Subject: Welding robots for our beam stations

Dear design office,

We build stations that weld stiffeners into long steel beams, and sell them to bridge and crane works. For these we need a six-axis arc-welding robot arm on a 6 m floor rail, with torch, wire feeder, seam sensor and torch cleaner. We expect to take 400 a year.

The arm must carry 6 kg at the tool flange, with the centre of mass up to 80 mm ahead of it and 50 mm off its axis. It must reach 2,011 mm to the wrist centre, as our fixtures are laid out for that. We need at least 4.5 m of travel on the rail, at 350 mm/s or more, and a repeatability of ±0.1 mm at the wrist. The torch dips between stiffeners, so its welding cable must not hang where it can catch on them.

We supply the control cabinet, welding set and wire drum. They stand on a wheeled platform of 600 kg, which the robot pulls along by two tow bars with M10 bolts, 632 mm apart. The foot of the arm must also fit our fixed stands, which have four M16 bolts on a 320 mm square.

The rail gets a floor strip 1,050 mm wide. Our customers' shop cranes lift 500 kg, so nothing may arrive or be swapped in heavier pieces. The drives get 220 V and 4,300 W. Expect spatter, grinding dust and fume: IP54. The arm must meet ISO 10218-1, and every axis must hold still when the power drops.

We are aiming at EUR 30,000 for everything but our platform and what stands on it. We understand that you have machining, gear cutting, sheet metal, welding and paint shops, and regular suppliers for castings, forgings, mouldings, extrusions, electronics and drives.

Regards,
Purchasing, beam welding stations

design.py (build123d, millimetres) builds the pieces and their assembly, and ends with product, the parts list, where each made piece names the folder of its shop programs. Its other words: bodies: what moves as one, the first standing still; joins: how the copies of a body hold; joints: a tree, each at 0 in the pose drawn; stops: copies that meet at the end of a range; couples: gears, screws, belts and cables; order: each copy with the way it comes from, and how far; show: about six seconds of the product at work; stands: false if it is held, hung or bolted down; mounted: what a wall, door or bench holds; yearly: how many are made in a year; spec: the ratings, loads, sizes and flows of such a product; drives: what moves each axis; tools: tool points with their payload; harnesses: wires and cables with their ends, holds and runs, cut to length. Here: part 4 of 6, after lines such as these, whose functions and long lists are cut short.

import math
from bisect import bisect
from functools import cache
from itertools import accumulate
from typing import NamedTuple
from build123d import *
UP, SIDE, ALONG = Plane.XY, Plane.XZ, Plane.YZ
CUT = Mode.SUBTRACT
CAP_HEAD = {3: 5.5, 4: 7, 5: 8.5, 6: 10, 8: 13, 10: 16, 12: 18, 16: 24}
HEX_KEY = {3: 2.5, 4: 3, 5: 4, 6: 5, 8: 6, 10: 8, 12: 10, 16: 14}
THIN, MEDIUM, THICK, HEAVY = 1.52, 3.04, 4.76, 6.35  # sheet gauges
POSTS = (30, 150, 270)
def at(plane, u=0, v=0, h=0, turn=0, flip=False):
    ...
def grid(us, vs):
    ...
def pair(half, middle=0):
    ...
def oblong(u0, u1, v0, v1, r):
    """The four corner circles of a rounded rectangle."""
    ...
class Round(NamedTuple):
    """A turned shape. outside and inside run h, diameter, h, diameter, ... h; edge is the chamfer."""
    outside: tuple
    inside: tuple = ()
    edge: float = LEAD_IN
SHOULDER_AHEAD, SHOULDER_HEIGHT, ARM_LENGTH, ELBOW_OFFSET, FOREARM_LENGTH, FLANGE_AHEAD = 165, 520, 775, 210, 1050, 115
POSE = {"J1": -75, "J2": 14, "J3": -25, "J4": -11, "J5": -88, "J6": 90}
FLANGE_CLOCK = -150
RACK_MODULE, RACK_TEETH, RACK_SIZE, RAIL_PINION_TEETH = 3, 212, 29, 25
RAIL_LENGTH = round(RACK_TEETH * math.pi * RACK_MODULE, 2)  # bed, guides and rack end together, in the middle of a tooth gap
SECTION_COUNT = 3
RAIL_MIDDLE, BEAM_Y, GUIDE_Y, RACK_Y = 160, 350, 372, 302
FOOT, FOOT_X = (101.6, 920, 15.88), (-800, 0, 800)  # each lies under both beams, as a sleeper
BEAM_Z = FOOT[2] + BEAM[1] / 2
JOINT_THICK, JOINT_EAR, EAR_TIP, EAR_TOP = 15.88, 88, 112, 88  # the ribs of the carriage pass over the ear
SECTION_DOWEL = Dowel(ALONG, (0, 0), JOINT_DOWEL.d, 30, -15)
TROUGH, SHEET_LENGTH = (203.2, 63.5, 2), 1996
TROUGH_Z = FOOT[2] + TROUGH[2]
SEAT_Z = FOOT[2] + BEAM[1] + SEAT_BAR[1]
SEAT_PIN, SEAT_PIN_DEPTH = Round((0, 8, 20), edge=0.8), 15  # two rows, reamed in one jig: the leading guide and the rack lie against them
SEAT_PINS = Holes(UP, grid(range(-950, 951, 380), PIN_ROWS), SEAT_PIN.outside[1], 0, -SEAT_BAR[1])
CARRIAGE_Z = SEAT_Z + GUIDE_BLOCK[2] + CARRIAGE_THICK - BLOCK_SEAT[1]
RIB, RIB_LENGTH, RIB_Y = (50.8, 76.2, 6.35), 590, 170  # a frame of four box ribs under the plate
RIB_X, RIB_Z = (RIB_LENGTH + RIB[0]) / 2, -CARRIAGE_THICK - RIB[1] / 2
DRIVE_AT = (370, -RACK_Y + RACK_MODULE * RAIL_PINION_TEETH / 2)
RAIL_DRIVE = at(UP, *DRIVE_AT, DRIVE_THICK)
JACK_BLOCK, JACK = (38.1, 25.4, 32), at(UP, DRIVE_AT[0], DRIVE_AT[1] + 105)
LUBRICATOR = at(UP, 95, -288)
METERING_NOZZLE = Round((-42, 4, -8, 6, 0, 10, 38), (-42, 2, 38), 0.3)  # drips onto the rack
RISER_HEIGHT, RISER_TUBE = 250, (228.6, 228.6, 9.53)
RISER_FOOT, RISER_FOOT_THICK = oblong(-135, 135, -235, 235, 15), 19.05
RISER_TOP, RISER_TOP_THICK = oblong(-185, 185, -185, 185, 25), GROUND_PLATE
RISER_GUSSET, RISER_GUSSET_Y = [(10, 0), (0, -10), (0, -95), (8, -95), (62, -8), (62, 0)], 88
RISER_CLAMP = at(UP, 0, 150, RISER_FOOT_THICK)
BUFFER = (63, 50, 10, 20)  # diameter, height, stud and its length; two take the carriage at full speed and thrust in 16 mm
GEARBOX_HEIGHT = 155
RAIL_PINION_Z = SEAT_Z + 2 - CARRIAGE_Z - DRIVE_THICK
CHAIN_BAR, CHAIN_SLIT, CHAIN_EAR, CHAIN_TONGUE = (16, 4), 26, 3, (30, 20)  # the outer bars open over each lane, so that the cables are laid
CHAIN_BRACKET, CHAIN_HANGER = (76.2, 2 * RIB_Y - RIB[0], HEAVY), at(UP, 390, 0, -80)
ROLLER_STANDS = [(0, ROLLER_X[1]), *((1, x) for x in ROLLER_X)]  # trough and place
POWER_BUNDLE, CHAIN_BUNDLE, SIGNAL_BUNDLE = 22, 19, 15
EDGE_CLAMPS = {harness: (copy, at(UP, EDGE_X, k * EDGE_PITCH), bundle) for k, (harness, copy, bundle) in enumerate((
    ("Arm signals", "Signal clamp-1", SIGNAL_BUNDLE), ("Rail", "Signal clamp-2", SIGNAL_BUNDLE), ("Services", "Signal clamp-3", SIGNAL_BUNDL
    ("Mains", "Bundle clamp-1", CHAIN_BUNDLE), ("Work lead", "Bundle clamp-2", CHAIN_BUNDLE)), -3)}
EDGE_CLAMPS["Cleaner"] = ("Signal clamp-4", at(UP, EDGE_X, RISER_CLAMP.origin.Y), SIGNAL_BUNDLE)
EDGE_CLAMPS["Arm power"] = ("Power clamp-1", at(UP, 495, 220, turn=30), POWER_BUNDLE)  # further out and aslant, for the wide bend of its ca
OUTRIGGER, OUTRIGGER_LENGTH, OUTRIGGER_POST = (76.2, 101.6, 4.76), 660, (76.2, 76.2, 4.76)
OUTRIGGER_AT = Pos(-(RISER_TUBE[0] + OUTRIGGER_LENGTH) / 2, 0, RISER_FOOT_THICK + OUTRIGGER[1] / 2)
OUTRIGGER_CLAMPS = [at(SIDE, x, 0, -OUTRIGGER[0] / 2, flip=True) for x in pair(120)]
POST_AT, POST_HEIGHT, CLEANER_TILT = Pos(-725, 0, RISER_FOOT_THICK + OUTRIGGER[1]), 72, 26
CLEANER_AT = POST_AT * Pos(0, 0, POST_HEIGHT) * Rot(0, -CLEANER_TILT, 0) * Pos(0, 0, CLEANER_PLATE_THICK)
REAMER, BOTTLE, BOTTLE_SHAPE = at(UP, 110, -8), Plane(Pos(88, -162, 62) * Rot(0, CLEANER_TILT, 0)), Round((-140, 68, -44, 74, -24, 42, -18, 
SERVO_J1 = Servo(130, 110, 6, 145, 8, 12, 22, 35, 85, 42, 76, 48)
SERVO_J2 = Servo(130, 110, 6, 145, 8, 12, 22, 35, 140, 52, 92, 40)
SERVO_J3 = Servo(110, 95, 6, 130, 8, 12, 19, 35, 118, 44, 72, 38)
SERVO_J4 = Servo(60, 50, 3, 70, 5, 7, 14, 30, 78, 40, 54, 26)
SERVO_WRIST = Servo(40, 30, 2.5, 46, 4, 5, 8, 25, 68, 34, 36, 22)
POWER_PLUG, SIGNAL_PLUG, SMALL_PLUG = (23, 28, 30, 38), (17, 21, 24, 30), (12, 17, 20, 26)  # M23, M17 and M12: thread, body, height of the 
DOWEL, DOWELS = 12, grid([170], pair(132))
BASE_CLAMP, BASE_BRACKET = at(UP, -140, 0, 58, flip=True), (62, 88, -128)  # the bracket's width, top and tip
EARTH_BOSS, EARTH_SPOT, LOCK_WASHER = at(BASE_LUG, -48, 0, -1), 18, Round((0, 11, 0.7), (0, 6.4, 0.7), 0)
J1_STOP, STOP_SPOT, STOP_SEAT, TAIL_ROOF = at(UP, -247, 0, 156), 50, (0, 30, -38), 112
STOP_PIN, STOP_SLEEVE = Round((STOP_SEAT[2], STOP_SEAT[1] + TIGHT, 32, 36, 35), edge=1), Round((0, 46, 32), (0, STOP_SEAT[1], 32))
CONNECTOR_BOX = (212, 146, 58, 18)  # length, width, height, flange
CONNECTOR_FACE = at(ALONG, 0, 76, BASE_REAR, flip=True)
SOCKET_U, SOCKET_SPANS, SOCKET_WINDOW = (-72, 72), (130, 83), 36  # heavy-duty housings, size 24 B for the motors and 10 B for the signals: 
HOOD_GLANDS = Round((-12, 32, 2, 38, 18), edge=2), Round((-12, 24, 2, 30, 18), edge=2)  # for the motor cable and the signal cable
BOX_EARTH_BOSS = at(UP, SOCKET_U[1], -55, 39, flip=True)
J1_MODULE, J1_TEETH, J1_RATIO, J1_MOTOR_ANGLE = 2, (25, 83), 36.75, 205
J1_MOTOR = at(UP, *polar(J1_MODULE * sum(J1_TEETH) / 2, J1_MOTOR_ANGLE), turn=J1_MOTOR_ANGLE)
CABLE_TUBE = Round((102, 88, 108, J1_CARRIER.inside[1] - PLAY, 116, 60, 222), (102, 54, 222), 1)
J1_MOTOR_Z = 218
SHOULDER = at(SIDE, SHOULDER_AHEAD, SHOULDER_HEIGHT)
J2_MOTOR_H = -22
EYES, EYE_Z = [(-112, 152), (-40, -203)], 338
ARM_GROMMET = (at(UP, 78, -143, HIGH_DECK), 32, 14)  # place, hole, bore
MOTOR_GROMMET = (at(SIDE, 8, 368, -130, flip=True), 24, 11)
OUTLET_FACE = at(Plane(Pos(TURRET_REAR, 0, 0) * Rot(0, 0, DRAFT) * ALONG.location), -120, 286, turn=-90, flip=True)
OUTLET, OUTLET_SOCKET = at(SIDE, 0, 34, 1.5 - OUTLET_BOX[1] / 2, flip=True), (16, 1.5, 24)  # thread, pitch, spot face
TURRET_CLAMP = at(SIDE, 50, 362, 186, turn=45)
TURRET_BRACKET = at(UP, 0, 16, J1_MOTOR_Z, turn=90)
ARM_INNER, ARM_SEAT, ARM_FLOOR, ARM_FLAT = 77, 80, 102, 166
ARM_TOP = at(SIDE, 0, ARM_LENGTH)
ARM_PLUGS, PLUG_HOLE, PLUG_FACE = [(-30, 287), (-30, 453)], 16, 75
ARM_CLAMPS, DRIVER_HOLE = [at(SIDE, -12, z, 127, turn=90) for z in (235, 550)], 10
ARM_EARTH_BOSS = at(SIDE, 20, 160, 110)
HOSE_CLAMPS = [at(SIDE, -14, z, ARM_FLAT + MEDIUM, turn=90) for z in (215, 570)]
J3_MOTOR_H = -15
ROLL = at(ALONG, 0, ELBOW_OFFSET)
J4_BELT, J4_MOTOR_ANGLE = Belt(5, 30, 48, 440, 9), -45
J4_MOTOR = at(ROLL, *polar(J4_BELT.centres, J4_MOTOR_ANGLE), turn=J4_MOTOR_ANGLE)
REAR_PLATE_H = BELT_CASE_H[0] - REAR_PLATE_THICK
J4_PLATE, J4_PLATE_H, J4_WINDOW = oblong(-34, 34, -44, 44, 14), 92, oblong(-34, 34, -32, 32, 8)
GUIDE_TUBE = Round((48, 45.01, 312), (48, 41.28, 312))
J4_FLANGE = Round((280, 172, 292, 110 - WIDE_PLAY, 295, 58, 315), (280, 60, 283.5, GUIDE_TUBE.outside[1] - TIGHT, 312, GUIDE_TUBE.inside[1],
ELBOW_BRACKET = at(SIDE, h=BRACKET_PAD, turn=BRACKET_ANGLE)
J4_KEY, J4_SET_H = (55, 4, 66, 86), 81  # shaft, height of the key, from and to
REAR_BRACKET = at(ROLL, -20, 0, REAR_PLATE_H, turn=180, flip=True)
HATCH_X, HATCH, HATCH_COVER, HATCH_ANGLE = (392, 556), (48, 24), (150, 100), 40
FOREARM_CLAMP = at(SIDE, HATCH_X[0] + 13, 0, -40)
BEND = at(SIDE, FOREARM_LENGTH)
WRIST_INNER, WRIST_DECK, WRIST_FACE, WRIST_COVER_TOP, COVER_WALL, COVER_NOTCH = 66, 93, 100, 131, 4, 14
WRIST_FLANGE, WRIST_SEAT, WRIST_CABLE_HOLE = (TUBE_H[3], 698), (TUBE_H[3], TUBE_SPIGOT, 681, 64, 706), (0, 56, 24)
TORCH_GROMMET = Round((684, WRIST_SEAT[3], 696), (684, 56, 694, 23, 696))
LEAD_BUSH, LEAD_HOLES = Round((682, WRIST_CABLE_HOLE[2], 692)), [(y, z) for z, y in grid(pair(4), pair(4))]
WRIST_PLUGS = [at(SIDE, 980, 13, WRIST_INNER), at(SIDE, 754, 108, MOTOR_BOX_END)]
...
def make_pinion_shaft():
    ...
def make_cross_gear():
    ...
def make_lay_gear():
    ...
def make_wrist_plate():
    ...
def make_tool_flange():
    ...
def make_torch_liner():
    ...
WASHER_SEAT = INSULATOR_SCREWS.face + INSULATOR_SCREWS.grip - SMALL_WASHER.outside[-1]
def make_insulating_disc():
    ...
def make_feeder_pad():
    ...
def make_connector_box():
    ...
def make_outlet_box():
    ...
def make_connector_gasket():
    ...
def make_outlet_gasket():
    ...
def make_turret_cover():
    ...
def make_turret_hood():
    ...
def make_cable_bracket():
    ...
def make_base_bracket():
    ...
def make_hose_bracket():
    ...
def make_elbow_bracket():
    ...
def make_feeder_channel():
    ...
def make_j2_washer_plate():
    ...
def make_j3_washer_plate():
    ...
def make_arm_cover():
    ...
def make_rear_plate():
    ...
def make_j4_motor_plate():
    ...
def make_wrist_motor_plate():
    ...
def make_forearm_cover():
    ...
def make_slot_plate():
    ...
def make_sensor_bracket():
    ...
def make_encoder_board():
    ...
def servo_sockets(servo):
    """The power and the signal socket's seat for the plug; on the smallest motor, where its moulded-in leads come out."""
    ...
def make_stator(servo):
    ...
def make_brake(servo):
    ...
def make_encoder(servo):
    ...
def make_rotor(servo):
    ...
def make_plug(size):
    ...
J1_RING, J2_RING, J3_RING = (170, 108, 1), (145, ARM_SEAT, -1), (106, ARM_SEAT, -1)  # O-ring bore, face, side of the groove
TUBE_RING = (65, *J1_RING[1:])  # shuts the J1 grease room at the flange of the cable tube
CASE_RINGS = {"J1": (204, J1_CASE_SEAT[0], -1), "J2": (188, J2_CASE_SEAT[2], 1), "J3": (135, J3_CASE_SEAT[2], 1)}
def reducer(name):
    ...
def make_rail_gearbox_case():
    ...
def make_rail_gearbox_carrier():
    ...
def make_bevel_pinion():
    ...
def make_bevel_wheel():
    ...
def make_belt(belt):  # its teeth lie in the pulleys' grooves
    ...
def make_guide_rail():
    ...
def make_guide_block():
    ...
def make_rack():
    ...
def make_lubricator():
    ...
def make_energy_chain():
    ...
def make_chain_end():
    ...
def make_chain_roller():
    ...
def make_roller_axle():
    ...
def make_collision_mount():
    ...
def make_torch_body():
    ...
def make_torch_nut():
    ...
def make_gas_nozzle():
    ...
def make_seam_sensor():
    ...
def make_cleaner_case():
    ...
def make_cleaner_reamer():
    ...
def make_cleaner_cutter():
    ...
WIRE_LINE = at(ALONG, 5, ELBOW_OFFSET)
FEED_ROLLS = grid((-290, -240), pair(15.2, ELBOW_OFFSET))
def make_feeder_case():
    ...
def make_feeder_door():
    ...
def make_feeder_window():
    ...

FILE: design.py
def make_feeder_drive():
    with BuildPart() as drive:
        prism(outline(oblong(-335, -195, 170, 250, 8)), SIDE, 4, 14)
        prism(outline(oblong(-305, -225, 160, 235, 20)), SIDE, 14, FEEDER_H[1] - 2)
        pins(SIDE, FEED_ROLLS, 30, -12, 4)
        pins(SIDE, FEED_ROLLS, 12, -22, -12)
        pins(UP, grid((-322, -208), [-8]), 14, 240, 268)
    return drive.part


# ======== Bought: standard parts

@cache
def make_screw(kind, size, length):
    tip, hexagon = min(0.12 * size, 0.6), HEX_KEY[size] * {"ISO4762": 1, "ISO7380": 0.8, "ISO4026": 0.62}[kind]
    rim = CAP_HEAD[size] / 2
    head = {"ISO4762": [(rim, 0), (rim, 0.9 * size), (0.9 * rim, size), (0, size)], "ISO4026": [(0, 0)],
            "ISO7380": [(0.95 * size, 0), (0.95 * size, 0.08 * size), (0.86 * size, 0.22 * size), (0.42 * size, 0.55 * size), (0, 0.55 * size)]}[kind]
    with BuildPart() as screw:
        spin([(0, -length), (size / 2 - tip, -length), (size / 2, tip - length), (size / 2, 0), *head])
        with BuildSketch(UP.offset(head[-1][1])):
            RegularPolygon(hexagon / 2, 6, major_radius=False)
        extrude(amount=-0.4 * size, mode=CUT)
    return screw.part


@cache
def make_bearing_ring(bore, outside, width, outer):
    middle = {8: 10.6, 10: 12.9}.get(bore, (bore + outside) / 2)
    return plain(Round((0, outside, width), (0, middle + 0.1, width), 0.2) if outer else Round((0, middle, width), (0, bore, width), 0.2))


def make_diamond_pin(d, length, shank):
    """A locating pin whose head is relieved along x, so that it only clocks what a spigot or a round pin centres."""
    with BuildPart() as pin:
        turned(Round((0, d, shank, d - DIAMOND_PLAY, length), edge=d / 10))
        for side in (-1, 1):
            prism(polygon([(side * d * u, d * v) for u, v in ((0.15, -0.5), (0.6, -0.5), (0.6, 0.5), (0.15, 0.5), (0.4, 0))]), UP, shank, length, CUT)
    return pin.part


def make_key(size):
    with BuildPart() as bar:
        sunk_key(*size)
    return bar.part


def make_lip_seal(bore, outside, width):
    r, rim = bore / 2, outside / 2
    with BuildPart() as seal:
        spin([(r + 0.6, 0), (rim, 0), (rim, width), (rim - 1, width), (rim - 1, 1), (r + 1.6, 1), (r + 1.2, width - 1), (r, width - 1), (r, width - 2)])
    return seal.part


@cache
def make_o_ring(bore):
    with BuildPart() as o_ring:
        Torus(bore / 2 + 1, 1)
    return o_ring.part


@cache
def make_cable_clamp(bundle):
    r = bundle / 2
    with BuildPart() as clamp:
        prism(outline([(0, v, CLAMP_WIDTH / 2) for v in pair(r + 9)]), UP, 0, CLAMP_EAR)
        prism(polygon([(-r - CLAMP_WALL, 0), (r + CLAMP_WALL, 0), (r + CLAMP_WALL, 2 * (r + CLAMP_WALL), r + 2), (-r - CLAMP_WALL, 2 * (r + CLAMP_WALL), r + 2)]), ALONG, *pair(CLAMP_WIDTH / 2))
        holes(ALONG, [(0, r + CLAMP_WALL)], bundle, *pair(CLAMP_WIDTH / 2))
        clear(clamp_screws(UP, bundle))
    return clamp.part


def make_grommet(hole, bore):
    return plain(Round((-12, hole, 0, hole + 8, 5), (-12, bore, 5), 1))


def make_lead_bush():
    with BuildPart() as bush:
        turned(LEAD_BUSH)
        holes(UP, LEAD_HOLES, WRIST_LEAD, *LEAD_BUSH.outside[::2])
    return bush.part


def make_edge_bush(d):
    return plain(Round((-2, d + 2, 0, d, 8), (-2, d - 4, 8), 1))


def make_eye_bolt():
    with BuildPart() as eye:
        turned(Round((-20, 12, 0, 30, 8), edge=1))
        with Locations(Pos(0, 0, 27) * Rot(90, 0, 0)):
            Torus(21, 6)
    return eye.part


def make_heavy_socket(span):
    top, half, screws = CONNECTOR_BOX[2], span / 2, socket_screws(span)
    with BuildPart() as socket:
        prism(outline(oblong(-21.5, 21.5, *pair(half + 5), 4)), UP, top, top + screws.grip)
        prism(outline(oblong(-21.5, 21.5, *pair(half - 5), 4)), UP, top, top + 29)
        prism(outline(oblong(-17, 17, *pair(half - 9.5), 3)), UP, top - 8, top)
        for side in (-1, 1):  # locking lever, shut
            prism(outline([(0, top + 16, 8), (0, top + 36, 6)]), ALONG, side * 21.5, side * 23)
        holes(ALONG, [(0, top + 36)], 5, -24, 24)
        clear(screws)
    return socket.part


HOOD_SEAT = CONNECTOR_BOX[2] + 29


def hood_outlet(span):
    return at(SIDE, 0, HOOD_SEAT + 28, -span / 2, flip=True)


def make_heavy_hood(span, gland):
    top = HOOD_SEAT
    with BuildPart() as hood:
        add(drafted(oblong(-21.5, 21.5, *pair(span / 2 - 5), 6), UP, top, top + 52, edge=3))
        turned(gland, hood_outlet(span))
        pins(ALONG, [(0, top + 7)], 5, -24, 24)
    return hood.part


def hexagon_part(shape, across, h0, h1):
    with BuildPart() as part:
        with BuildSketch(UP.offset(h0)):
            RegularPolygon(across / 2, 6, major_radius=False)
        extrude(amount=h1 - h0)
        turned(shape)
        if shape.inside:
            holes(UP, [(0, 0)], shape.inside[1], h0, h1)
    return part.part



RAIL = Pos(RAIL_MIDDLE, 0, 0)
CARRIAGE = Pos(0, 0, CARRIAGE_Z)
BASE = CARRIAGE * Pos(0, 0, RISER_HEIGHT) * Rot(0, 0, 180)
TURRET = BASE * Rot(0, 0, POSE["J1"])
LOWER = TURRET * Pos(SHOULDER_AHEAD, 0, SHOULDER_HEIGHT) * Rot(0, POSE["J2"], 0)
UPPER = LOWER * Pos(0, 0, ARM_LENGTH) * Rot(0, -POSE["J3"], 0)
FOREARM = UPPER * Pos(0, 0, ELBOW_OFFSET) * Rot(POSE["J4"], 0, 0)
WRIST = FOREARM * Pos(FOREARM_LENGTH, 0, 0) * Rot(0, -POSE["J5"], 0)
TOOL = WRIST * Rot(POSE["J6"] + FLANGE_CLOCK, 0, 0)

def on(frame, plane, h=0, turn=0, flip=False):
    return frame * at(plane, 0, 0, h, turn, flip).location


PINION_TURN = -90 - math.degrees((DRIVE_AT[0] - RAIL_MIDDLE) / (RACK_MODULE * RAIL_PINION_TEETH / 2))
CENTRE = TURRET * Rot(0, 0, J1_MOTOR_ANGLE)
SECTIONS = [RAIL * Pos((k - (SECTION_COUNT - 1) / 2) * RAIL_LENGTH, 0, 0) for k in range(SECTION_COUNT)]
SIDES = [section * Rot(0, 0, turn) for section in SECTIONS for turn in (0, 180)]
ENDS = [SIDES[-2], SIDES[1]]
FEET = [section * Pos(x, 0, 0) for section in SECTIONS for x in FOOT_X]
ROLLERS = [SECTIONS[k] * Pos(x, 0, 0) for k, x in ROLLER_STANDS]
ROLLER_POSTS = [place * Rot(0, 0, turn) for place in ROLLERS for turn in (0, 180)]
STOPS, SEAMS = ([side * Pos(RAIL_LENGTH / 2, y, BEAM_Z) for side in sides for y in pair(BEAM_Y - JOINT_EAR)] for sides in (ENDS, SECTIONS[:-1]))
JOINTS = [on(side, at(ALONG, y, BEAM_Z), RAIL_LENGTH / 2 - JOINT_THICK * (y > 0), 180 * (y > 0), y > 0) for side in SIDES for y in pair(BEAM_Y)]
CHAIN, CLEANER, PUMP = RAIL * Pos(0, 0, TROUGH_Z), CARRIAGE * CLEANER_AT, on(CARRIAGE, LUBRICATOR)
RIBS = [*(CARRIAGE * Pos(RAIL_MIDDLE, y, RIB_Z) for y in pair(RIB_Y)), *(CARRIAGE * Pos(x, 0, RIB_Z) * Rot(0, 0, 90) for x in pair(RIB_X, RAIL_MIDDLE))]
MOTORS = {
    "Rail": on(CARRIAGE, RAIL_DRIVE, GEARBOX_HEIGHT, 180, True), "J1": on(TURRET, J1_MOTOR, J1_MOTOR_Z, -90, True), "J2": on(TURRET, SHOULDER, J2_MOTOR_H, -90),
    "J3": on(UPPER, SIDE, J3_MOTOR_H), "J4": on(UPPER, J4_MOTOR, J4_PLATE_H, -90, True), "J5": on(FOREARM, J5_MOTOR, WRIST_DECK, 180), "J6": on(FOREARM, J6_MOTOR, WRIST_DECK, 180)}
SERVOS = {"Rail": SERVO_J1, "J1": SERVO_J1, "J2": SERVO_J2, "J3": SERVO_J3, "J4": SERVO_J4, "J5": SERVO_WRIST, "J6": SERVO_WRIST}
PLUG_TURNS = {"Rail": 35, "J1": 0, "J2": 195, "J3": 45}
POWER_PLUGS, SIGNAL_PLUGS = ([on(MOTORS[axis], servo_sockets(SERVOS[axis])[k], 0, turn) for axis, turn in PLUG_TURNS.items()] for k in (0, 1))
J4_PLUGS = [on(MOTORS["J4"], plane, 0, 180) for plane in servo_sockets(SERVO_J4)]
J4_DRIVER = on(UPPER, J4_MOTOR, J4_PULLEY_H, 180, True)
WRIST_PULLEYS = [on(FOREARM, J5_MOTOR, J5_PULLEY_H, 90), on(FOREARM, J6_MOTOR, J6_PULLEY_H, 90)]
SMALL_CLAMPS = [(TURRET, TURRET_CLAMP), *((LOWER, plane) for plane in HOSE_CLAMPS), (FOREARM, WRIST_CLAMP), (CARRIAGE, RISER_CLAMP), *((CARRIAGE * OUTRIGGER_AT, plane) for plane in OUTRIGGER_CLAMPS)]
SENSOR_PLUG = on(TOOL, SENSOR_SOCKET, 0, 145)
SENSOR_OUTLET = on(on(TURRET, OUTLET_FACE), OUTLET)
BOX_EARTH = on(on(BASE, CONNECTOR_FACE), BOX_EARTH_BOSS)
SOCKETS = [on(BASE, at(CONNECTOR_FACE, u)) for u in SOCKET_U]
HATCHES = [FOREARM * Pos(x, 0, 0) for x in HATCH_X]

FASTENERS = {  # name: body, then each set with its frame
    "Levelling screw": ("rail", *((place, LEVELLING_SCREWS) for place in FEET)),
    "End stop screw": ("rail", *((place, END_STOP_SCREWS) for place in STOPS)),
    "Section screw": ("rail", *((place, SECTION_SCREWS) for place in SEAMS)),
    "Guide screw": ("rail", *((section * Pos(0, y, SEAT_Z), GUIDE_SCREWS) for section in SECTIONS for y in pair(GUIDE_Y))),
    "Rack screw": ("rail", *((section * Pos(0, -RACK_Y, SEAT_Z), RACK_SCREWS) for section in SECTIONS)),
    "Guide cover screw": ("rail", *((side, GUIDE_COVER_SCREWS) for side in SIDES)),
    "Trough screw": ("rail", *((place, TROUGH_SCREWS._replace(grip=TROUGH[2] + CHAIN_EAR * (k == len(FEET) // 2))) for k, place in enumerate(FEET))),
    "Roller post screw": ("rail", *((place, ROLLER_POST_SCREWS) for place in ROLLER_POSTS)),
    "Roller axle screw": ("rail", *((place, ROLLER_AXLE_SCREW) for place in ROLLER_POSTS)),
    "Chain screw": ("base", (CARRIAGE, CHAIN_SCREWS)),
    "Edge clamp screw": ("base", *((CARRIAGE, screws) for screws in EDGE_CLAMP_SCREWS)),
    "Cleaner screw": ("base", (CLEANER, CLEANER_SCREWS)),
    "Reamer screw": ("base", (CLEANER, REAMER_SCREWS)),
    "Cutter screw": ("base", (CLEANER, CUTTER_SCREWS)),
    "Block screw": ("base", *((CARRIAGE, BLOCK_SCREWS.on(plane)) for plane in BLOCK_PLANES)),
    "Gearbox screw": ("base", (CARRIAGE, GEARBOX_SCREWS)),
    "Drive screw": ("base", (CARRIAGE, DRIVE_SCREWS)),
    "Jack screw": ("base", (on(CARRIAGE, JACK), JACK_SCREW)),
    "Carriage clamp screw": ("base", *((frame, clamp_screws(plane, SMALL_BUNDLE)) for frame, plane in SMALL_CLAMPS[4:])),
    "Rail motor screw": ("base", (CARRIAGE, RAIL_MOTOR_SCREWS)),
    "Rail pinion screw": ("rail pinion", (CARRIAGE, RAIL_PINION_SCREW)),
    "Lubricator screw": ("base", (CARRIAGE, LUBRICATOR_SCREWS)),
    "Riser screw": ("base", (CARRIAGE, RISER_SCREWS)),
    "Base bolt": ("base", (BASE, BASE_BOLTS)),
    "J1 carrier screw": ("base", (BASE, J1_CARRIER_SCREWS)),
    "Cable tube screw": ("base", (BASE, CABLE_TUBE_SCREWS)),
    "Base clamp screw": ("base", (BASE, clamp_screws(BASE_CLAMP, MAIN_BUNDLE))),
    "Earth screw": ("base", (BASE, EARTH_SCREW)),
    "Box earth screw": ("base", (on(BASE, CONNECTOR_FACE), BOX_EARTH_SCREW)),
    "Base bracket screw": ("base", (BASE, BASE_BRACKET_SCREWS)),
    "J1 grease plug": ("turret", (TURRET, GREASE_PLUGS[0])),
    "J2 grease plug": ("turret", (TURRET, GREASE_PLUGS[1])),
    "J3 grease plug": ("elbow", (UPPER, GREASE_PLUGS[2])),
    "J6 grease plug": ("wrist", (WRIST, GREASE_PLUGS[3])),
    "Connector box screw": ("base", (BASE, CONNECTOR_BOX_SCREWS)),
    "Socket screw": ("base", *((place, socket_screws(span)) for place, span in zip(SOCKETS, SOCKET_SPANS))),
    "Board screw": ("base", (BASE, BOARD_SCREWS)),
    "J1 case screw": ("turret", (TURRET, J1_CASE_SCREWS)),
    "Centre gear screw": ("J1 input", (CENTRE, CENTRE_GEAR_SCREWS)),
    "J1 pinion screw": ("J1 rotor", (TURRET, J1_PINION_SCREW)),
    "J1 motor screw": ("turret", (TURRET, J1_MOTOR_SCREWS)),
    "Turret bracket screw": ("turret", (TURRET, BRACKET_SCREWS.on(TURRET_BRACKET))),
    "Turret cover screw": ("turret", (TURRET, LOW_COVER_SCREWS), (TURRET, HIGH_COVER_SCREWS)),
    "Outlet box screw": ("turret", (TURRET, OUTLET_BOX_SCREWS)),
    "Turret clamp screw": ("turret", (TURRET, clamp_screws(TURRET_CLAMP, SMALL_BUNDLE))),
    "J2 motor screw": ("turret", (TURRET, J2_MOTOR_SCREWS)),
    "J2 case screw": ("turret", (TURRET, J2_CASE_SCREWS)),
    "J2 input screw": ("J2 rotor", (TURRET, J2_INPUT_SCREW)),
    "J2 carrier screw": ("lower arm", (LOWER, J2_CARRIER_SCREWS)),
    "J3 carrier screw": ("lower arm", (LOWER, J3_CARRIER_SCREWS)),
    "Arm clamp screw": ("lower arm", *((LOWER, clamp_screws(plane, ARM_BUNDLE)) for plane in ARM_CLAMPS)),
    "Arm earth screw": ("lower arm", (LOWER, ARM_EARTH_SCREW)),
    "Arm cover screw": ("lower arm", (LOWER, ARM_COVER_SCREWS)),
    "Hose clamp screw": ("lower arm", *((LOWER, clamp_screws(plane, SMALL_BUNDLE, MEDIUM)) for plane in HOSE_CLAMPS)),
    "J3 motor screw": ("elbow", (UPPER, J3_MOTOR_SCREWS)),
    "J3 case screw": ("elbow", (UPPER, J3_CASE_SCREWS)),
    "J3 input screw": ("J3 rotor", (UPPER, J3_INPUT_SCREW)),
    "Elbow bracket screw": ("elbow", (UPPER, ELBOW_BRACKET_SCREWS)),
    "Rear plate screw": ("elbow", (UPPER, REAR_PLATE_SCREWS)),
    "Rear bracket screw": ("elbow", (UPPER, BRACKET_SCREWS.on(REAR_BRACKET))),
    "J4 plate screw": ("elbow", (UPPER, J4_PLATE_SCREWS)),
    "J4 motor screw": ("elbow", (UPPER, J4_MOTOR_SCREWS)),
    "J4 case screw": ("elbow", (UPPER, J4_CASE_SCREWS)),
    "J4 shaft screw": ("J4 input", (UPPER, J4_SHAFT_SCREWS)),
    "J4 set screw": ("J4 input", (on(UPPER, ROLL, 0, 180), J4_SET_SCREW)),
    "J4 key plug": ("elbow", (UPPER, J4_KEY_PLUG)),
    "J4 motor set screw": ("J4 rotor", (J4_DRIVER, J4_MOTOR_SET_SCREW)),
    "Channel screw": ("elbow", (UPPER, CHANNEL_SCREWS)),
    "Pad screw": ("elbow", (UPPER, PAD_SCREWS)),
    "Hose bracket screw": ("elbow", (UPPER, HOSE_BRACKET_SCREWS)),
    "Pack clamp screw": ("elbow", (UPPER, clamp_screws(HOSE_PACK_CLAMP, HOSE_BUNDLE))),
    "Feeder screw": ("elbow", (UPPER, FEEDER_SCREWS)),
    "J4 output screw": ("forearm", (FOREARM, J4_OUTPUT_SCREWS)),
    "Tube rear screw": ("forearm", (FOREARM, TUBE_REAR_SCREWS)),
    "Tube front screw": ("forearm", (FOREARM, TUBE_FRONT_SCREWS)),
    "Forearm cover screw": ("forearm", *((hatch, screws) for hatch in HATCHES for screws in HATCH_SCREWS)),
    "Forearm clamp screw": ("forearm", (FOREARM, clamp_screws(FOREARM_CLAMP, WRIST_BUNDLE))),
    "Wrist clamp screw": ("forearm", (FOREARM, clamp_screws(WRIST_CLAMP, SMALL_BUNDLE))),
    "Wrist cover screw": ("forearm", (FOREARM, WRIST_COVER_SCREWS)),
    "Slot plate screw": ("forearm", (FOREARM, SLOT_PLATE_SCREWS)),
    "Wrist slide screw": ("forearm", *((FOREARM, screws) for screws in WRIST_PLATE_SLIDES)),
    "J5 motor screw": ("forearm", (FOREARM, WRIST_MOTOR_SCREWS[0])),
    "J6 motor screw": ("forearm", (FOREARM, WRIST_MOTOR_SCREWS[1])),
    "J5 motor set screw": ("J5 rotor", (WRIST_PULLEYS[0], WRIST_SET_SCREW)),
    "J6 motor set screw": ("J6 rotor", (WRIST_PULLEYS[1], WRIST_SET_SCREW)),
    "Cross shaft screw": ("J6 cross shaft", (FOREARM, CROSS_SHAFT_SCREW)),
    "J5 case screw": ("forearm", (FOREARM, J5_CASE_SCREWS)),
    "J5 output screw": ("wrist", (WRIST, J5_OUTPUT_SCREWS)),
    "Hub screw": ("wrist", (WRIST, HUB_SCREWS)),
    "Wrist plate screw": ("wrist", (WRIST, WRIST_PLATE_SCREWS)),
    "J6 case screw": ("wrist", (WRIST, J6_CASE_SCREWS)),
    "Tool flange screw": ("flange", (TOOL, TOOL_FLANGE_SCREWS)),
    "Insulator screw": ("flange", (TOOL, INSULATOR_SCREWS)),
    "Mount screw": ("flange", (TOOL, MOUNT_SCREWS)),
    "Sensor screw": ("flange", (TOOL, TORCH_BRACKET_SCREWS), (TOOL, SENSOR_SCREWS)),
}


def fitted(name):
    return [frame * at(s.plane, u, v, s.face + s.grip, flip=s.grip < 0).location * make_screw(s.kind, s.size, s.length) for frame, s in FASTENERS[name][1:] for u, v in s.points]


def edge_clamps(size):
    return [on(CARRIAGE, plane) * make_cable_clamp(bundle) for _, plane, bundle in EDGE_CLAMPS.values() if bundle == size]


def pinned(frame, dowel):
    return on(frame, at(dowel.plane, *dowel.point), dowel.h) * plain(Round((0, dowel.d, dowel.length), edge=dowel.d / 10))


def clocked(frame, dowel, face, backward=False):
    """A diamond pin beside a spigot, its head standing out of that face."""
    foot = dowel.h + dowel.length * backward
    place = on(frame, at(dowel.plane, *dowel.point), foot, math.degrees(math.atan2(*dowel.point[::-1]))) * Rot(180 * backward, 0, 0)
    return place * make_diamond_pin(dowel.d, dowel.length, abs(face - foot))


if __name__ == "__main__":
    foot, beam, bar, stop, rack, seat_pin = make_rail_foot(), make_rail_beam(), make_seat_bar(), make_end_stop(), make_rack(), plain(SEAT_PIN)
    guide_cover, trough, section_nut = make_guide_cover(), make_chain_trough(), hexagon_part(Round((0, 17, 10.8), (0, 12, 10.8), 0), 18, 0, 10.8)
    joint, guide, runner, eye, carriage_rib, gusset = make_joint_plate(), make_guide_rail(), make_guide_block(), make_eye_bolt(), make_carriage_rib(), make_riser_gusset()
    roller_post, roller_axle, roller = make_roller_post(), make_roller_axle(), make_chain_roller()
    j2_washer, j3_washer = make_j2_washer_plate(), make_j3_washer_plate()
    bracket, hatch_cover, wrist_pulley, pulley_ring, slide = make_cable_bracket(), make_forearm_cover(), make_wrist_pulley(), make_wrist_pulley_ring(), make_wrist_motor_plate()
    buffer = plain(Round((-BUFFER[3], BUFFER[2], 0, BUFFER[0], BUFFER[1]), edge=1))
    nipple = hexagon_part(Round((-5, 6, 0, 5, 8, 6.5, 11), edge=0.6), 7, 0, 3.5)
    edge_bush, tube_bush = make_edge_bush(42), make_edge_bush(54.5)
    blank_plug = plain(Round((-1.5, 21, 0, PLUG_HOLE, 9), edge=1))
    small_bearings = [on(WRIST, SIDE, 39), on(WRIST, LAYSHAFT, 39), on(WRIST, LAYSHAFT, 56)]
    assembly = Compound(children=[
        *[place * foot for place in FEET],  # Rail foot
        *[side * Pos(0, -BEAM_Y, BEAM_Z) * beam for side in SIDES],  # Rail beam
        *[place * joint for place in JOINTS],  # Joint plate
        *[side * Pos(0, -BEAM_Y, SEAT_Z) * bar for side in SIDES],  # Seat bar
        *[section * Pos(x, y - BEAM_Y, SEAT_Z - SEAT_PIN_DEPTH) * seat_pin for section in SECTIONS for x, y in SEAT_PINS.points],  # Seat pin
        *[pinned(place, SECTION_DOWEL) for place in SEAMS],  # Section dowel
        *[on(place, at(ALONG, u, v), SECTION_SCREWS.face) * section_nut for place in SEAMS for u, v in SECTION_SCREWS.points],  # Section nut
        *[side * guide_cover for side in SIDES],  # Guide cover
        *[section * trough for section in SECTIONS],  # Chain trough
        CHAIN * make_energy_chain(),  # Energy chain-1
        on(CARRIAGE, CHAIN_HANGER) * make_chain_end(),  # Chain end-1
        on(CARRIAGE, CHAIN_HANGER) * make_chain_bracket(),  # Chain bracket-1
        *[place * roller_post for place in ROLLER_POSTS],  # Roller post
        *[place * roller_axle for place in ROLLERS],  # Roller axle
        *[place * roller for place in ROLLERS],  # Chain roller
        *edge_clamps(POWER_BUNDLE),  # Power clamp
        *edge_clamps(CHAIN_BUNDLE),  # Bundle clamp
        *edge_clamps(SIGNAL_BUNDLE),  # Signal clamp
        *[place * stop for place in STOPS],  # End stop
        *[on(place, STOP_FACE) * buffer for place in STOPS],  # Buffer
        on(BASE, J1_STOP) * plain(STOP_SLEEVE),  # J1 stop sleeve-1
        on(BASE, J1_STOP) * make_j1_stop_pin(),  # J1 stop pin-1
        *[section * Pos(0, y, SEAT_Z) * guide for section in SECTIONS for y in pair(GUIDE_Y)],  # Guide rail
        *[on(CARRIAGE, plane) * runner for plane in BLOCK_PLANES],  # Guide block
        *[section * Pos(0, -RACK_Y, SEAT_Z) * rack for section in SECTIONS],  # Rack
        CARRIAGE * make_carriage_plate(),  # Carriage plate-1
        *[place * carriage_rib for place in RIBS],  # Carriage rib
        CARRIAGE * make_pinion_guard(),  # Pinion guard-1
        on(CARRIAGE, DRIVE_SCREWS.plane) * make_drive_plate(),  # Drive plate-1
        *[on(CARRIAGE, at(RAIL_DRIVE, u, v)) * plain(DRIVE_WASHER) for u, v in DRIVE_SCREWS.points],  # Drive washer
        on(CARRIAGE, JACK) * make_jack_block(),  # Jack block-1
        on(on(CARRIAGE, JACK), JACK_SCREW.plane) * hexagon_part(Round((0, 12, 6.8), (0, 8, 6.8), 0), 13, 0, 6.8),  # Jack nut-1
        on(CARRIAGE, RAIL_DRIVE) * make_rail_gearbox_case(),  # Rail gearbox case-1
        on(CARRIAGE, RAIL_DRIVE, 0, PINION_TURN) * make_rail_gearbox_carrier(),  # Rail gearbox carrier-1
        MOTORS["Rail"] * reducer("Rail gearbox sun"),  # Rail gearbox sun-1
        on(CARRIAGE, RAIL_DRIVE, RAIL_PINION_Z, PINION_TURN) * make_rail_pinion(),  # Rail pinion-1
        on(CARRIAGE, RAIL_DRIVE, RAIL_PINION_Z - 4) * plain(Round((0, 45, 4), (0, 10.5, 4))),  # Rail pinion washer-1
        MOTORS["Rail"] * make_rotor(SERVO_J1),  # Rail rotor-1
        PUMP * make_lubricator(),  # Lubricator-1
        on(CARRIAGE, RACK_NOZZLE.plane) * hexagon_part(METERING_NOZZLE, 12, 0, 24),  # Rack nozzle-1
        CARRIAGE * make_riser_foot(),  # Riser foot-1
        CARRIAGE * Pos(0, 0, (RISER_HEIGHT + RISER_FOOT_THICK - RISER_TOP_THICK) / 2) * Rot(0, 90, 0) * make_riser_tube(),  # Riser tube-1
        BASE * make_riser_top(),  # Riser top-1
        *[BASE * Rot(0, 0, turn) * Pos(RISER_TUBE[0] / 2, y, -RISER_TOP_THICK) * gusset for turn in range(0, 360, 90) for y in pair(RISER_GUSSET_Y)],  # Riser gusset
        CARRIAGE * OUTRIGGER_AT * make_outrigger_beam(),  # Outrigger beam-1
        on(CARRIAGE * OUTRIGGER_AT, ALONG, -OUTRIGGER_LENGTH / 2 - MEDIUM) * make_outrigger_cap(),  # Outrigger cap-1
        CARRIAGE * POST_AT * Rot(0, -90, 0) * make_outrigger_post(),  # Outrigger post-1
        CLEANER * make_cleaner_plate(),  # Cleaner plate-1
        CLEANER * make_cleaner_case(),  # Cleaner case-1
        CLEANER * make_cleaner_reamer(),  # Cleaner reamer-1
        CLEANER * make_cleaner_cutter(),  # Cleaner cutter-1
        on(CLEANER, BOTTLE) * plain(BOTTLE_SHAPE),  # Cleaner bottle-1
        *[BASE * Pos(x, y, -15) * plain(Round((0, DOWEL, 30), edge=1.2)) for x, y in DOWELS],  # Base dowel
        BASE * make_base(),  # Base-1
        BASE * make_base_bracket(),  # Base bracket-1

        on(BASE, BASE_CLAMP) * make_cable_clamp(MAIN_BUNDLE),  # Base clamp-1
        *[place * plain(LOCK_WASHER) for place in (on(BASE, EARTH_BOSS), BOX_EARTH, on(LOWER, ARM_EARTH_BOSS))],  # Earth lock washer
        on(BASE, CONNECTOR_FACE) * make_connector_gasket(),  # Connector gasket-1
        on(BASE, CONNECTOR_FACE) * make_connector_box(),  # Connector box-1
        SOCKETS[0] * make_heavy_socket(SOCKET_SPANS[0]),  # Motor socket-1
        SOCKETS[0] * make_heavy_hood(SOCKET_SPANS[0], HOOD_GLANDS[0]),  # Motor plug-1
        SOCKETS[1] * make_heavy_socket(SOCKET_SPANS[1]),  # Base socket-1
        SOCKETS[1] * make_heavy_hood(SOCKET_SPANS[1], HOOD_GLANDS[1]),  # Base plug-1
        on(BASE, CONNECTOR_FACE, BOARD_SCREWS.face, 0, True) * make_encoder_board(),  # Encoder board-1
        BASE * reducer("J1 carrier"),  # J1 carrier-1
        TURRET * reducer("J1 case"),  # J1 case-1
        on(TURRET, UP, CASE_RINGS["J1"][1] - 0.8) * make_o_ring(CASE_RINGS["J1"][0]),  # J1 case O-ring-1
        CENTRE * reducer("J1 input sleeve"),  # J1 input sleeve-1
        on(BASE, UP, J1_RING[1] + 0.8) * make_o_ring(J1_RING[0]),  # J1 O-ring-1
        BASE * make_cable_tube(),  # Cable tube-1
        on(BASE, UP, TUBE_RING[1] + 0.8) * make_o_ring(TUBE_RING[0]),  # Cable tube O-ring-1
        *[on(BASE, UP, h, 0, flip) * tube_bush for h, flip in zip(CABLE_TUBE.inside[::2], (False, True))],  # Tube bush
        CENTRE * make_centre_gear(),  # Centre gear-1
        on(TURRET, UP, 200) * make_bearing_ring(70, 90, 10, False),  # Centre bearing inner ring-1
        on(TURRET, UP, 200) * make_bearing_ring(70, 90, 10, True),  # Centre bearing outer ring-1
        on(TURRET, UP, J1_MOTOR_Z, 0, True) * make_lip_seal(60, 82, 7),  # J1 seal-1
        TURRET * make_turret(),  # Turret-1
        on(TURRET, J1_MOTOR) * make_j1_pinion(),  # J1 pinion-1
        on(TURRET, J1_MOTOR, 180) * plain(Round((0, 30, 2), (0, 6.4, 2))),  # J1 pinion washer-1
        on(TURRET, J1_MOTOR, J1_MOTOR_Z, 0, True) * make_rotor(SERVO_J1),  # J1 rotor-1
        TURRET * make_turret_cover(),  # Turret cover-1
        TURRET * make_turret_hood(),  # Turret hood-1
        *[TURRET * Pos(x, y, EYE_Z) * Rot(0, 0, 35 * (y > 0)) * eye for x, y in EYES],  # Eye bolt
        on(TURRET, ARM_GROMMET[0]) * make_grommet(*ARM_GROMMET[1:]),  # Arm grommet-1
        on(TURRET, MOTOR_GROMMET[0]) * make_grommet(*MOTOR_GROMMET[1:]),  # Motor grommet-1
        on(TURRET, OUTLET_FACE) * make_outlet_box(),  # Outlet box-1
        SENSOR_OUTLET * hexagon_part(Round((-10, 16, 0, 12, 16)), 19, 0, 4),  # Sensor socket-1
        on(TURRET, OUTLET_FACE) * make_outlet_gasket(),  # Outlet gasket-1
        *[place * bracket for place in (on(TURRET, TURRET_BRACKET), on(UPPER, REAR_BRACKET))],  # Cable bracket
        *[on(frame, plane) * make_cable_clamp(SMALL_BUNDLE) for frame, plane in SMALL_CLAMPS],  # Small clamp
        *[on(frame, s.plane, s.face) * nipple for frame, s in zip((TURRET, LOWER, LOWER, WRIST), NIPPLES)],  # Grease nipple
        on(TURRET, SHOULDER) * reducer("J2 case"),  # J2 case-1
        on(TURRET, SHOULDER, CASE_RINGS["J2"][1] + 0.8) * make_o_ring(CASE_RINGS["J2"][0]),  # J2 case O-ring-1
        on(LOWER, SIDE) * reducer("J2 carrier"),  # J2 carrier-1
        on(TURRET, SHOULDER) * reducer("J2 input gear"),  # J2 input gear-1
        on(TURRET, SHOULDER, J2_MOTOR_H) * make_rotor(SERVO_J2),  # J2 rotor-1
        on(LOWER, SIDE, ARM_SEAT - 0.8) * make_o_ring(J2_RING[0]),  # J2 O-ring-1
        *[on(MOTORS[axis], UP, -0.8) * make_o_ring(SERVO_J1.pilot + 4) for axis in ("Rail", "J1", "J2")],  # Motor O-ring
        LOWER * make_lower_arm(),  # Lower arm-1
        LOWER * make_arm_cover(),  # Arm cover-1
        *[on(LOWER, SIDE, ARM_FLOOR, post - POSTS[0]) * j2_washer for post in POSTS],  # J2 washer plate
        *[on(LOWER, ARM_TOP, ARM_FLOOR, post - POSTS[0]) * j3_washer for post in POSTS],  # J3 washer plate
        clocked(LOWER, J2_DOWEL, ARM_SEAT),  # J2 dowel-1
        clocked(LOWER, J3_DOWEL, ARM_SEAT),  # J3 dowel-1
        *[on(LOWER, plane) * make_cable_clamp(ARM_BUNDLE) for plane in ARM_CLAMPS],  # Arm clamp
        *[place * blank_plug for place in (*(on(LOWER, at(SIDE, u, v), PLUG_FACE) for u, v in ARM_PLUGS), *(on(FOREARM, plane) for plane in WRIST_PLUGS))],  # Blanking plug
        on(UPPER, SIDE) * reducer("J3 case"),  # J3 case-1
        on(UPPER, SIDE, CASE_RINGS["J3"][1] + 0.8) * make_o_ring(CASE_RINGS["J3"][0]),  # J3 case O-ring-1
        on(LOWER, ARM_TOP) * reducer("J3 carrier"),  # J3 carrier-1
        on(UPPER, SIDE) * reducer("J3 input gear"),  # J3 input gear-1
        MOTORS["J3"] * make_rotor(SERVO_J3),  # J3 rotor-1
        on(LOWER, ARM_TOP, ARM_SEAT - 0.8) * make_o_ring(J3_RING[0]),  # J3 O-ring-1
        on(MOTORS["J3"], UP, -0.8) * make_o_ring(SERVO_J3.pilot + 4),  # J3 motor O-ring-1
        UPPER * make_elbow_housing(),  # Elbow housing-1
        on(UPPER, ELBOW_BRACKET) * make_elbow_bracket(),  # Elbow bracket-1
        UPPER * make_rear_plate(),  # Rear plate-1
        on(UPPER, ROLL, REAR_PLATE_H) * make_bearing_ring(45, 58, 7, False),  # Guide bearing inner ring-1
        on(UPPER, ROLL, REAR_PLATE_H) * make_bearing_ring(45, 58, 7, True),  # Guide bearing outer ring-1
        on(UPPER, ROLL) * reducer("J4 circular spline"),  # J4 circular spline-1
        on(FOREARM, ALONG) * reducer("J4 flexspline"),  # J4 flexspline-1
        on(UPPER, ROLL) * reducer("J4 wave generator"),  # J4 wave generator-1
        on(UPPER, ROLL, 0, 180) * make_j4_shaft(),  # J4 shaft-1
        on(UPPER, ROLL, 0, 180) * make_key(J4_KEY),  # J4 key-1
        on(UPPER, ROLL, 95) * make_bearing_ring(55, 72, 9, False),  # J4 bearing inner ring-1
        on(UPPER, ROLL, 95) * make_bearing_ring(55, 72, 9, True),  # J4 bearing outer ring-1
        on(UPPER, ROLL, 0, 180) * make_j4_pulley(),  # J4 pulley-1
        J4_DRIVER * make_j4_motor_pulley(),  # J4 motor pulley-1
        J4_DRIVER * make_j4_pulley_ring(),  # J4 pulley ring-1
        on(UPPER, ROLL, J4_PULLEY_H - 15.5, J4_MOTOR_ANGLE) * make_belt(J4_BELT),  # J4 belt-1
        on(UPPER, J4_MOTOR, J4_PLATE_H - THICK) * make_j4_motor_plate(),  # J4 motor plate-1
        on(UPPER, J4_MOTOR, J4_PLATE_H, 180, True) * make_rotor(SERVO_J4),  # J4 rotor-1
        on(FOREARM, ALONG) * make_j4_flange(),  # J4 flange-1
        clocked(FOREARM, J4_DOWEL, J4_OUTPUT_SCREWS.face, backward=True),  # J4 dowel-1
        *[pinned(FOREARM, dowel) for dowel in TUBE_DOWELS],  # Forearm dowel
        on(FOREARM, ALONG) * make_guide_tube(),  # Guide tube-1
        *[on(FOREARM, ALONG, h, 0, flip) * edge_bush for h, flip in ((GUIDE_TUBE.outside[0], False), (J4_FLANGE.outside[-1], True))],  # Edge bush
        FOREARM * make_forearm_tube(),  # Forearm tube-1
        on(FOREARM, FOREARM_CLAMP) * make_cable_clamp(WRIST_BUNDLE),  # Forearm clamp-1
        *[place * hatch_cover for place in HATCHES],  # Forearm cover
        FOREARM * make_wrist_housing(),  # Wrist housing-1
        on(FOREARM, ALONG) * plain(TORCH_GROMMET),  # Torch grommet-1
        on(FOREARM, at(ALONG, *WRIST_CABLE_HOLE[:2])) * make_lead_bush(),  # Lead bush-1
        FOREARM * make_wrist_cover(),  # Wrist cover-1
        FOREARM * make_slot_plate(),  # Slot plate-1
        *[on(FOREARM, plane, WRIST_DECK) * slide for plane in (J5_MOTOR, J6_MOTOR)],  # Wrist motor plate
        on(FOREARM, J5_MOTOR, WRIST_DECK, 90) * make_rotor(SERVO_WRIST),  # J5 rotor-1
        on(FOREARM, J6_MOTOR, WRIST_DECK, 90) * make_rotor(SERVO_WRIST),  # J6 rotor-1
        *[place * wrist_pulley for place in WRIST_PULLEYS],  # Wrist pulley
        *[place * pulley_ring for place in WRIST_PULLEYS],  # Wrist pulley ring
        on(FOREARM, BEND, J5_PULLEY_H + BELT_MIDDLE, J5_MOTOR_ANGLE) * make_belt(J5_BELT),  # J5 belt-1
        on(FOREARM, BEND, J6_PULLEY_H + BELT_MIDDLE, J6_MOTOR_ANGLE) * make_belt(J6_BELT),  # J6 belt-1
        on(FOREARM, BEND) * make_j5_pulley(),  # J5 pulley-1
        on(FOREARM, BEND) * reducer("J5 circular spline"),  # J5 circular spline-1
        on(WRIST, SIDE) * reducer("J5 flexspline"),  # J5 flexspline-1
        on(FOREARM, BEND) * reducer("J5 wave generator"),  # J5 wave generator-1
        on(WRIST, SIDE) * make_wrist_plate(),  # Wrist plate-1
        on(WRIST, at(SIDE, *WRIST_DOWELS[0]), WRIST_DOWEL_H[0]) * plain(Round((0, WRIST_DOWEL, WRIST_DOWEL_LENGTH), edge=0.4)),  # Wrist dowel-1
        on(WRIST, at(SIDE, *WRIST_DOWELS[1]), WRIST_DOWEL_H[1], 90, True) * make_diamond_pin(WRIST_DOWEL, WRIST_DOWEL_LENGTH, WRIST_DOWEL_LENGTH / 2),  # Wrist diamond pin-1
        WRIST * make_wrist_body(),  # Wrist body-1
        on(FOREARM, BEND) * make_cross_shaft(),  # Cross shaft-1
        on(FOREARM, BEND, 101, 0, True) * make_lip_seal(10, 19, 7),  # Cross shaft seal-1
        on(FOREARM, BEND, 102) * make_bearing_ring(10, 19, 5, False),  # Cross bearing inner ring-1
        on(FOREARM, BEND, 102) * make_bearing_ring(10, 19, 5, True),  # Cross bearing outer ring-1
        on(FOREARM, BEND) * make_key(CROSS_KEY),  # Cross key-1
        on(FOREARM, BEND) * make_cross_pulley(),  # Cross pulley-1
        on(FOREARM, BEND, CROSS_PULLEY.outside[-1]) * plain(Round((0, 14, 1), (0, 3.2, 1), 0)),  # Cross shaft washer-1
        on(WRIST, SIDE) * make_cross_gear(),  # Cross gear-1
        on(WRIST, LAYSHAFT) * make_pinion_shaft(),  # Pinion shaft-1
        on(WRIST, LAYSHAFT, 0, 180 / SPUR_TEETH[1]) * make_lay_gear(),  # Lay gear-1
        *[place * make_bearing_ring(8, 16, 5, False) for place in small_bearings],  # Wrist bearing inner ring
        *[place * make_bearing_ring(8, 16, 5, True) for place in small_bearings],  # Wrist bearing outer ring
        on(WRIST, LAYSHAFT) * make_bevel_pinion(),  # Bevel pinion-1
        on(WRIST, ALONG, LAYSHAFT.origin.X, 180 / BEVEL_TEETH[1]) * make_bevel_wheel(),  # Bevel wheel-1
        on(WRIST, ALONG) * reducer("J6 circular spline"),  # J6 circular spline-1
        on(TOOL, ALONG) * reducer("J6 flexspline"),  # J6 flexspline-1
        on(WRIST, ALONG) * reducer("J6 wave generator"),  # J6 wave generator-1
        on(WRIST, ALONG, WRIST_DRUM[0]) * make_lip_seal(TOOL_FLANGE.outside[1], J6_SEAL_SEAT[1], 4),  # J6 seal-1
        on(TOOL, ALONG) * make_tool_flange(),  # Tool flange-1
        on(TOOL, ALONG) * make_insulating_disc(),  # Insulating disc-1
        on(TOOL, ALONG) * make_torch_liner(),  # Torch liner-1
        clocked(TOOL, FLANGE_DOWEL, TOOL_FLANGE_SCREWS.face),  # Flange dowel-1
        pinned(TOOL, MOUNT_DOWEL),  # Mount dowel-1
        *[on(TOOL, at(ALONG, u, v), WASHER_SEAT) * plain(SMALL_WASHER) for u, v in INSULATOR_SCREWS.points],  # Insulator washer
        *[on(TOOL, at(ALONG, u, v), MOUNT_SCREWS.face) * plain(INSERT) for u, v in MOUNT_SCREWS.points],  # Thread insert
        TOOL * make_collision_mount(),  # Collision mount-1
        on(TOOL, ALONG) * plain(MOUNT_PLUG),  # Torch plug-1
        TOOL * make_torch_body(),  # Torch body-1
        on(TOOL, ALONG) * make_torch_nut(),  # Torch nut-1
        on(TOOL, ALONG) * plain(TORCH_NECK),  # Torch neck-1
        on(TOOL, ALONG) * make_gas_nozzle(),  # Gas nozzle-1
        on(TOOL, ALONG) * plain(CONTACT_TIP),  # Contact tip-1
        TOOL * make_sensor_bracket(),  # Sensor bracket-1
        TOOL * make_seam_sensor(),  # Seam sensor-1
        SENSOR_PLUG * make_plug(SMALL_PLUG),  # Sensor plug-1
        UPPER * make_feeder_channel(),  # Feeder channel-1
        UPPER * make_hose_bracket(),  # Hose bracket-1
        on(UPPER, HOSE_PACK_CLAMP) * make_cable_clamp(HOSE_BUNDLE),  # Pack clamp-1
        UPPER * make_feeder_pad(),  # Feeder pad-1
        *[on(UPPER, at(UP, x, y), FEEDER_Z - PAD_FLOOR, 0, True) * plain(WIDE_WASHER) for x, y in FEEDER_SCREWS.points],  # Feeder washer
        UPPER * make_feeder_case(),  # Feeder case-1
        UPPER * make_feeder_door(),  # Feeder door-1
        UPPER * make_feeder_window(),  # Feeder window-1
        on(UPPER, at(SIDE, -268, 152), FEEDER_H[0] - 12, 0, True) * plain(Round((0, 20, 6), edge=2)),  # Feeder latch-1
        UPPER * make_feeder_drive(),  # Feeder drive-1
        on(UPPER, WIRE_LINE) * plain(TORCH_PLUG),  # Feeder outlet-1
        on(UPPER, WIRE_LINE) * hexagon_part(TORCH_UNION, 27, -106, -94),  # Torch union-1
        MOTORS["Rail"] * make_stator(SERVOS["Rail"]),  # Rail stator-1
        MOTORS["Rail"] * make_brake(SERVOS["Rail"]),  # Rail brake-1
        MOTORS["Rail"] * make_encoder(SERVOS["Rail"]),  # Rail encoder-1
        MOTORS["J1"] * make_stator(SERVOS["J1"]),  # J1 stator-1
        MOTORS["J1"] * make_brake(SERVOS["J1"]),  # J1 brake-1
        MOTORS["J1"] * make_encoder(SERVOS["J1"]),  # J1 encoder-1
        MOTORS["J2"] * make_stator(SERVOS["J2"]),  # J2 stator-1
        MOTORS["J2"] * make_brake(SERVOS["J2"]),  # J2 brake-1
        MOTORS["J2"] * make_encoder(SERVOS["J2"]),  # J2 encoder-1
        MOTORS["J3"] * make_stator(SERVOS["J3"]),  # J3 stator-1
        MOTORS["J3"] * make_brake(SERVOS["J3"]),  # J3 brake-1
        MOTORS["J3"] * make_encoder(SERVOS["J3"]),  # J3 encoder-1
        MOTORS["J4"] * make_stator(SERVOS["J4"]),  # J4 stator-1
        MOTORS["J4"] * make_brake(SERVOS["J4"]),  # J4 brake-1
        MOTORS["J4"] * make_encoder(SERVOS["J4"]),  # J4 encoder-1
        MOTORS["J5"] * make_stator(SERVOS["J5"]),  # J5 stator-1
        MOTORS["J5"] * make_brake(SERVOS["J5"]),  # J5 brake-1
        MOTORS["J5"] * make_encoder(SERVOS["J5"]),  # J5 encoder-1
        MOTORS["J6"] * make_stator(SERVOS["J6"]),  # J6 stator-1
        MOTORS["J6"] * make_brake(SERVOS["J6"]),  # J6 brake-1
        MOTORS["J6"] * make_encoder(SERVOS["J6"]),  # J6 encoder-1
        *[place * make_plug(POWER_PLUG) for place in POWER_PLUGS],  # Power plug
        *[place * make_plug(SIGNAL_PLUG) for place in SIGNAL_PLUGS],  # Signal plug
        J4_PLUGS[0] * make_plug(SMALL_PLUG),  # J4 power plug-1
        J4_PLUGS[1] * make_plug(SMALL_PLUG),  # J4 signal plug-1
        *fitted("Guide screw"),  # Guide screw
        *fitted("Rack screw"),  # Rack screw
        *fitted("Levelling screw"),  # Levelling screw
        *fitted("End stop screw"),  # End stop screw
        *fitted("Section screw"),  # Section screw
        *fitted("Guide cover screw"),  # Guide cover screw
        *fitted("Trough screw"),  # Trough screw
        *fitted("Roller post screw"),  # Roller post screw
        *fitted("Roller axle screw"),  # Roller axle screw
        *fitted("Chain screw"),  # Chain screw
        *fitted("Edge clamp screw"),  # Edge clamp screw
        *fitted("Cleaner screw"),  # Cleaner screw
        *fitted("Reamer screw"),  # Reamer screw
        *fitted("Cutter screw"),  # Cutter screw
        *fitted("Drive screw"),  # Drive screw
        *fitted("Jack screw"),  # Jack screw
        *fitted("Carriage clamp screw"),  # Carriage clamp screw
        *fitted("Block screw"),  # Block screw
        *fitted("Gearbox screw"),  # Gearbox screw
        *fitted("Rail motor screw"),  # Rail motor screw
        *fitted("Rail pinion screw"),  # Rail pinion screw
        *fitted("Lubricator screw"),  # Lubricator screw
        *fitted("Riser screw"),  # Riser screw
        *fitted("Base bolt"),  # Base bolt
        *fitted("J1 carrier screw"),  # J1 carrier screw
        *fitted("Cable tube screw"),  # Cable tube screw
        *fitted("Base clamp screw"),  # Base clamp screw
        *fitted("Earth screw"),  # Earth screw
        *fitted("Box earth screw"),  # Box earth screw
        *fitted("Base bracket screw"),  # Base bracket screw
        *fitted("J1 grease plug"),  # J1 grease plug
        *fitted("J2 grease plug"),  # J2 grease plug
        *fitted("J3 grease plug"),  # J3 grease plug
        *fitted("J6 grease plug"),  # J6 grease plug
        *fitted("Connector box screw"),  # Connector box screw
        *fitted("Socket screw"),  # Socket screw
        *fitted("Board screw"),  # Board screw
        *fitted("J1 case screw"),  # J1 case screw
        *fitted("Centre gear screw"),  # Centre gear screw
        *fitted("J1 pinion screw"),  # J1 pinion screw
        *fitted("J1 motor screw"),  # J1 motor screw
        *fitted("Turret bracket screw"),  # Turret bracket screw
        *fitted("Turret cover screw"),  # Turret cover screw
        *fitted("Outlet box screw"),  # Outlet box screw
        *fitted("Turret clamp screw"),  # Turret clamp screw
        *fitted("J2 motor screw"),  # J2 motor screw
        *fitted("J2 case screw"),  # J2 case screw
        *fitted("J2 input screw"),  # J2 input screw
        *fitted("J2 carrier screw"),  # J2 carrier screw
        *fitted("J3 carrier screw"),  # J3 carrier screw
        *fitted("Arm clamp screw"),  # Arm clamp screw
        *fitted("Arm earth screw"),  # Arm earth screw
        *fitted("Arm cover screw"),  # Arm cover screw
        *fitted("Hose clamp screw"),  # Hose clamp screw
        *fitted("J3 motor screw"),  # J3 motor screw
        *fitted("J3 case screw"),  # J3 case screw
        *fitted("J3 input screw"),  # J3 input screw
        *fitted("Elbow bracket screw"),  # Elbow bracket screw
        *fitted("Rear plate screw"),  # Rear plate screw
        *fitted("Rear bracket screw"),  # Rear bracket screw
        *fitted("J4 plate screw"),  # J4 plate screw
        *fitted("J4 motor screw"),  # J4 motor screw
        *fitted("J4 case screw"),  # J4 case screw
        *fitted("J4 shaft screw"),  # J4 shaft screw
        *fitted("J4 set screw"),  # J4 set screw
        *fitted("J4 key plug"),  # J4 key plug
        *fitted("J4 motor set screw"),  # J4 motor set screw
        *fitted("Channel screw"),  # Channel screw
        *fitted("Pad screw"),  # Pad screw
        *fitted("Hose bracket screw"),  # Hose bracket screw
        *fitted("Pack clamp screw"),  # Pack clamp screw
        *fitted("Feeder screw"),  # Feeder screw
        *fitted("J4 output screw"),  # J4 output screw
        *fitted("Tube rear screw"),  # Tube rear screw
        *fitted("Tube front screw"),  # Tube front screw
        *fitted("Forearm cover screw"),  # Forearm cover screw
        *fitted("Forearm clamp screw"),  # Forearm clamp screw
        *fitted("Wrist clamp screw"),  # Wrist clamp screw
        *fitted("Wrist cover screw"),  # Wrist cover screw
        *fitted("Slot plate screw"),  # Slot plate screw
        *fitted("Wrist slide screw"),  # Wrist slide screw
        *fitted("J5 motor screw"),  # J5 motor screw
        *fitted("J6 motor screw"),  # J6 motor screw
        *fitted("J5 motor set screw"),  # J5 motor set screw
        *fitted("J6 motor set screw"),  # J6 motor set screw
        *fitted("Cross shaft screw"),  # Cross shaft screw
        *fitted("J5 case screw"),  # J5 case screw
        *fitted("J5 output screw"),  # J5 output screw
        *fitted("Hub screw"),  # Hub screw
        *fitted("Wrist plate screw"),  # Wrist plate screw
        *fitted("J6 case screw"),  # J6 case screw
        *fitted("Tool flange screw"),  # Tool flange screw
        *fitted("Insulator screw"),  # Insulator screw
        *fitted("Mount screw"),  # Mount screw
        *fitted("Sensor screw"),  # Sensor screw
    ])
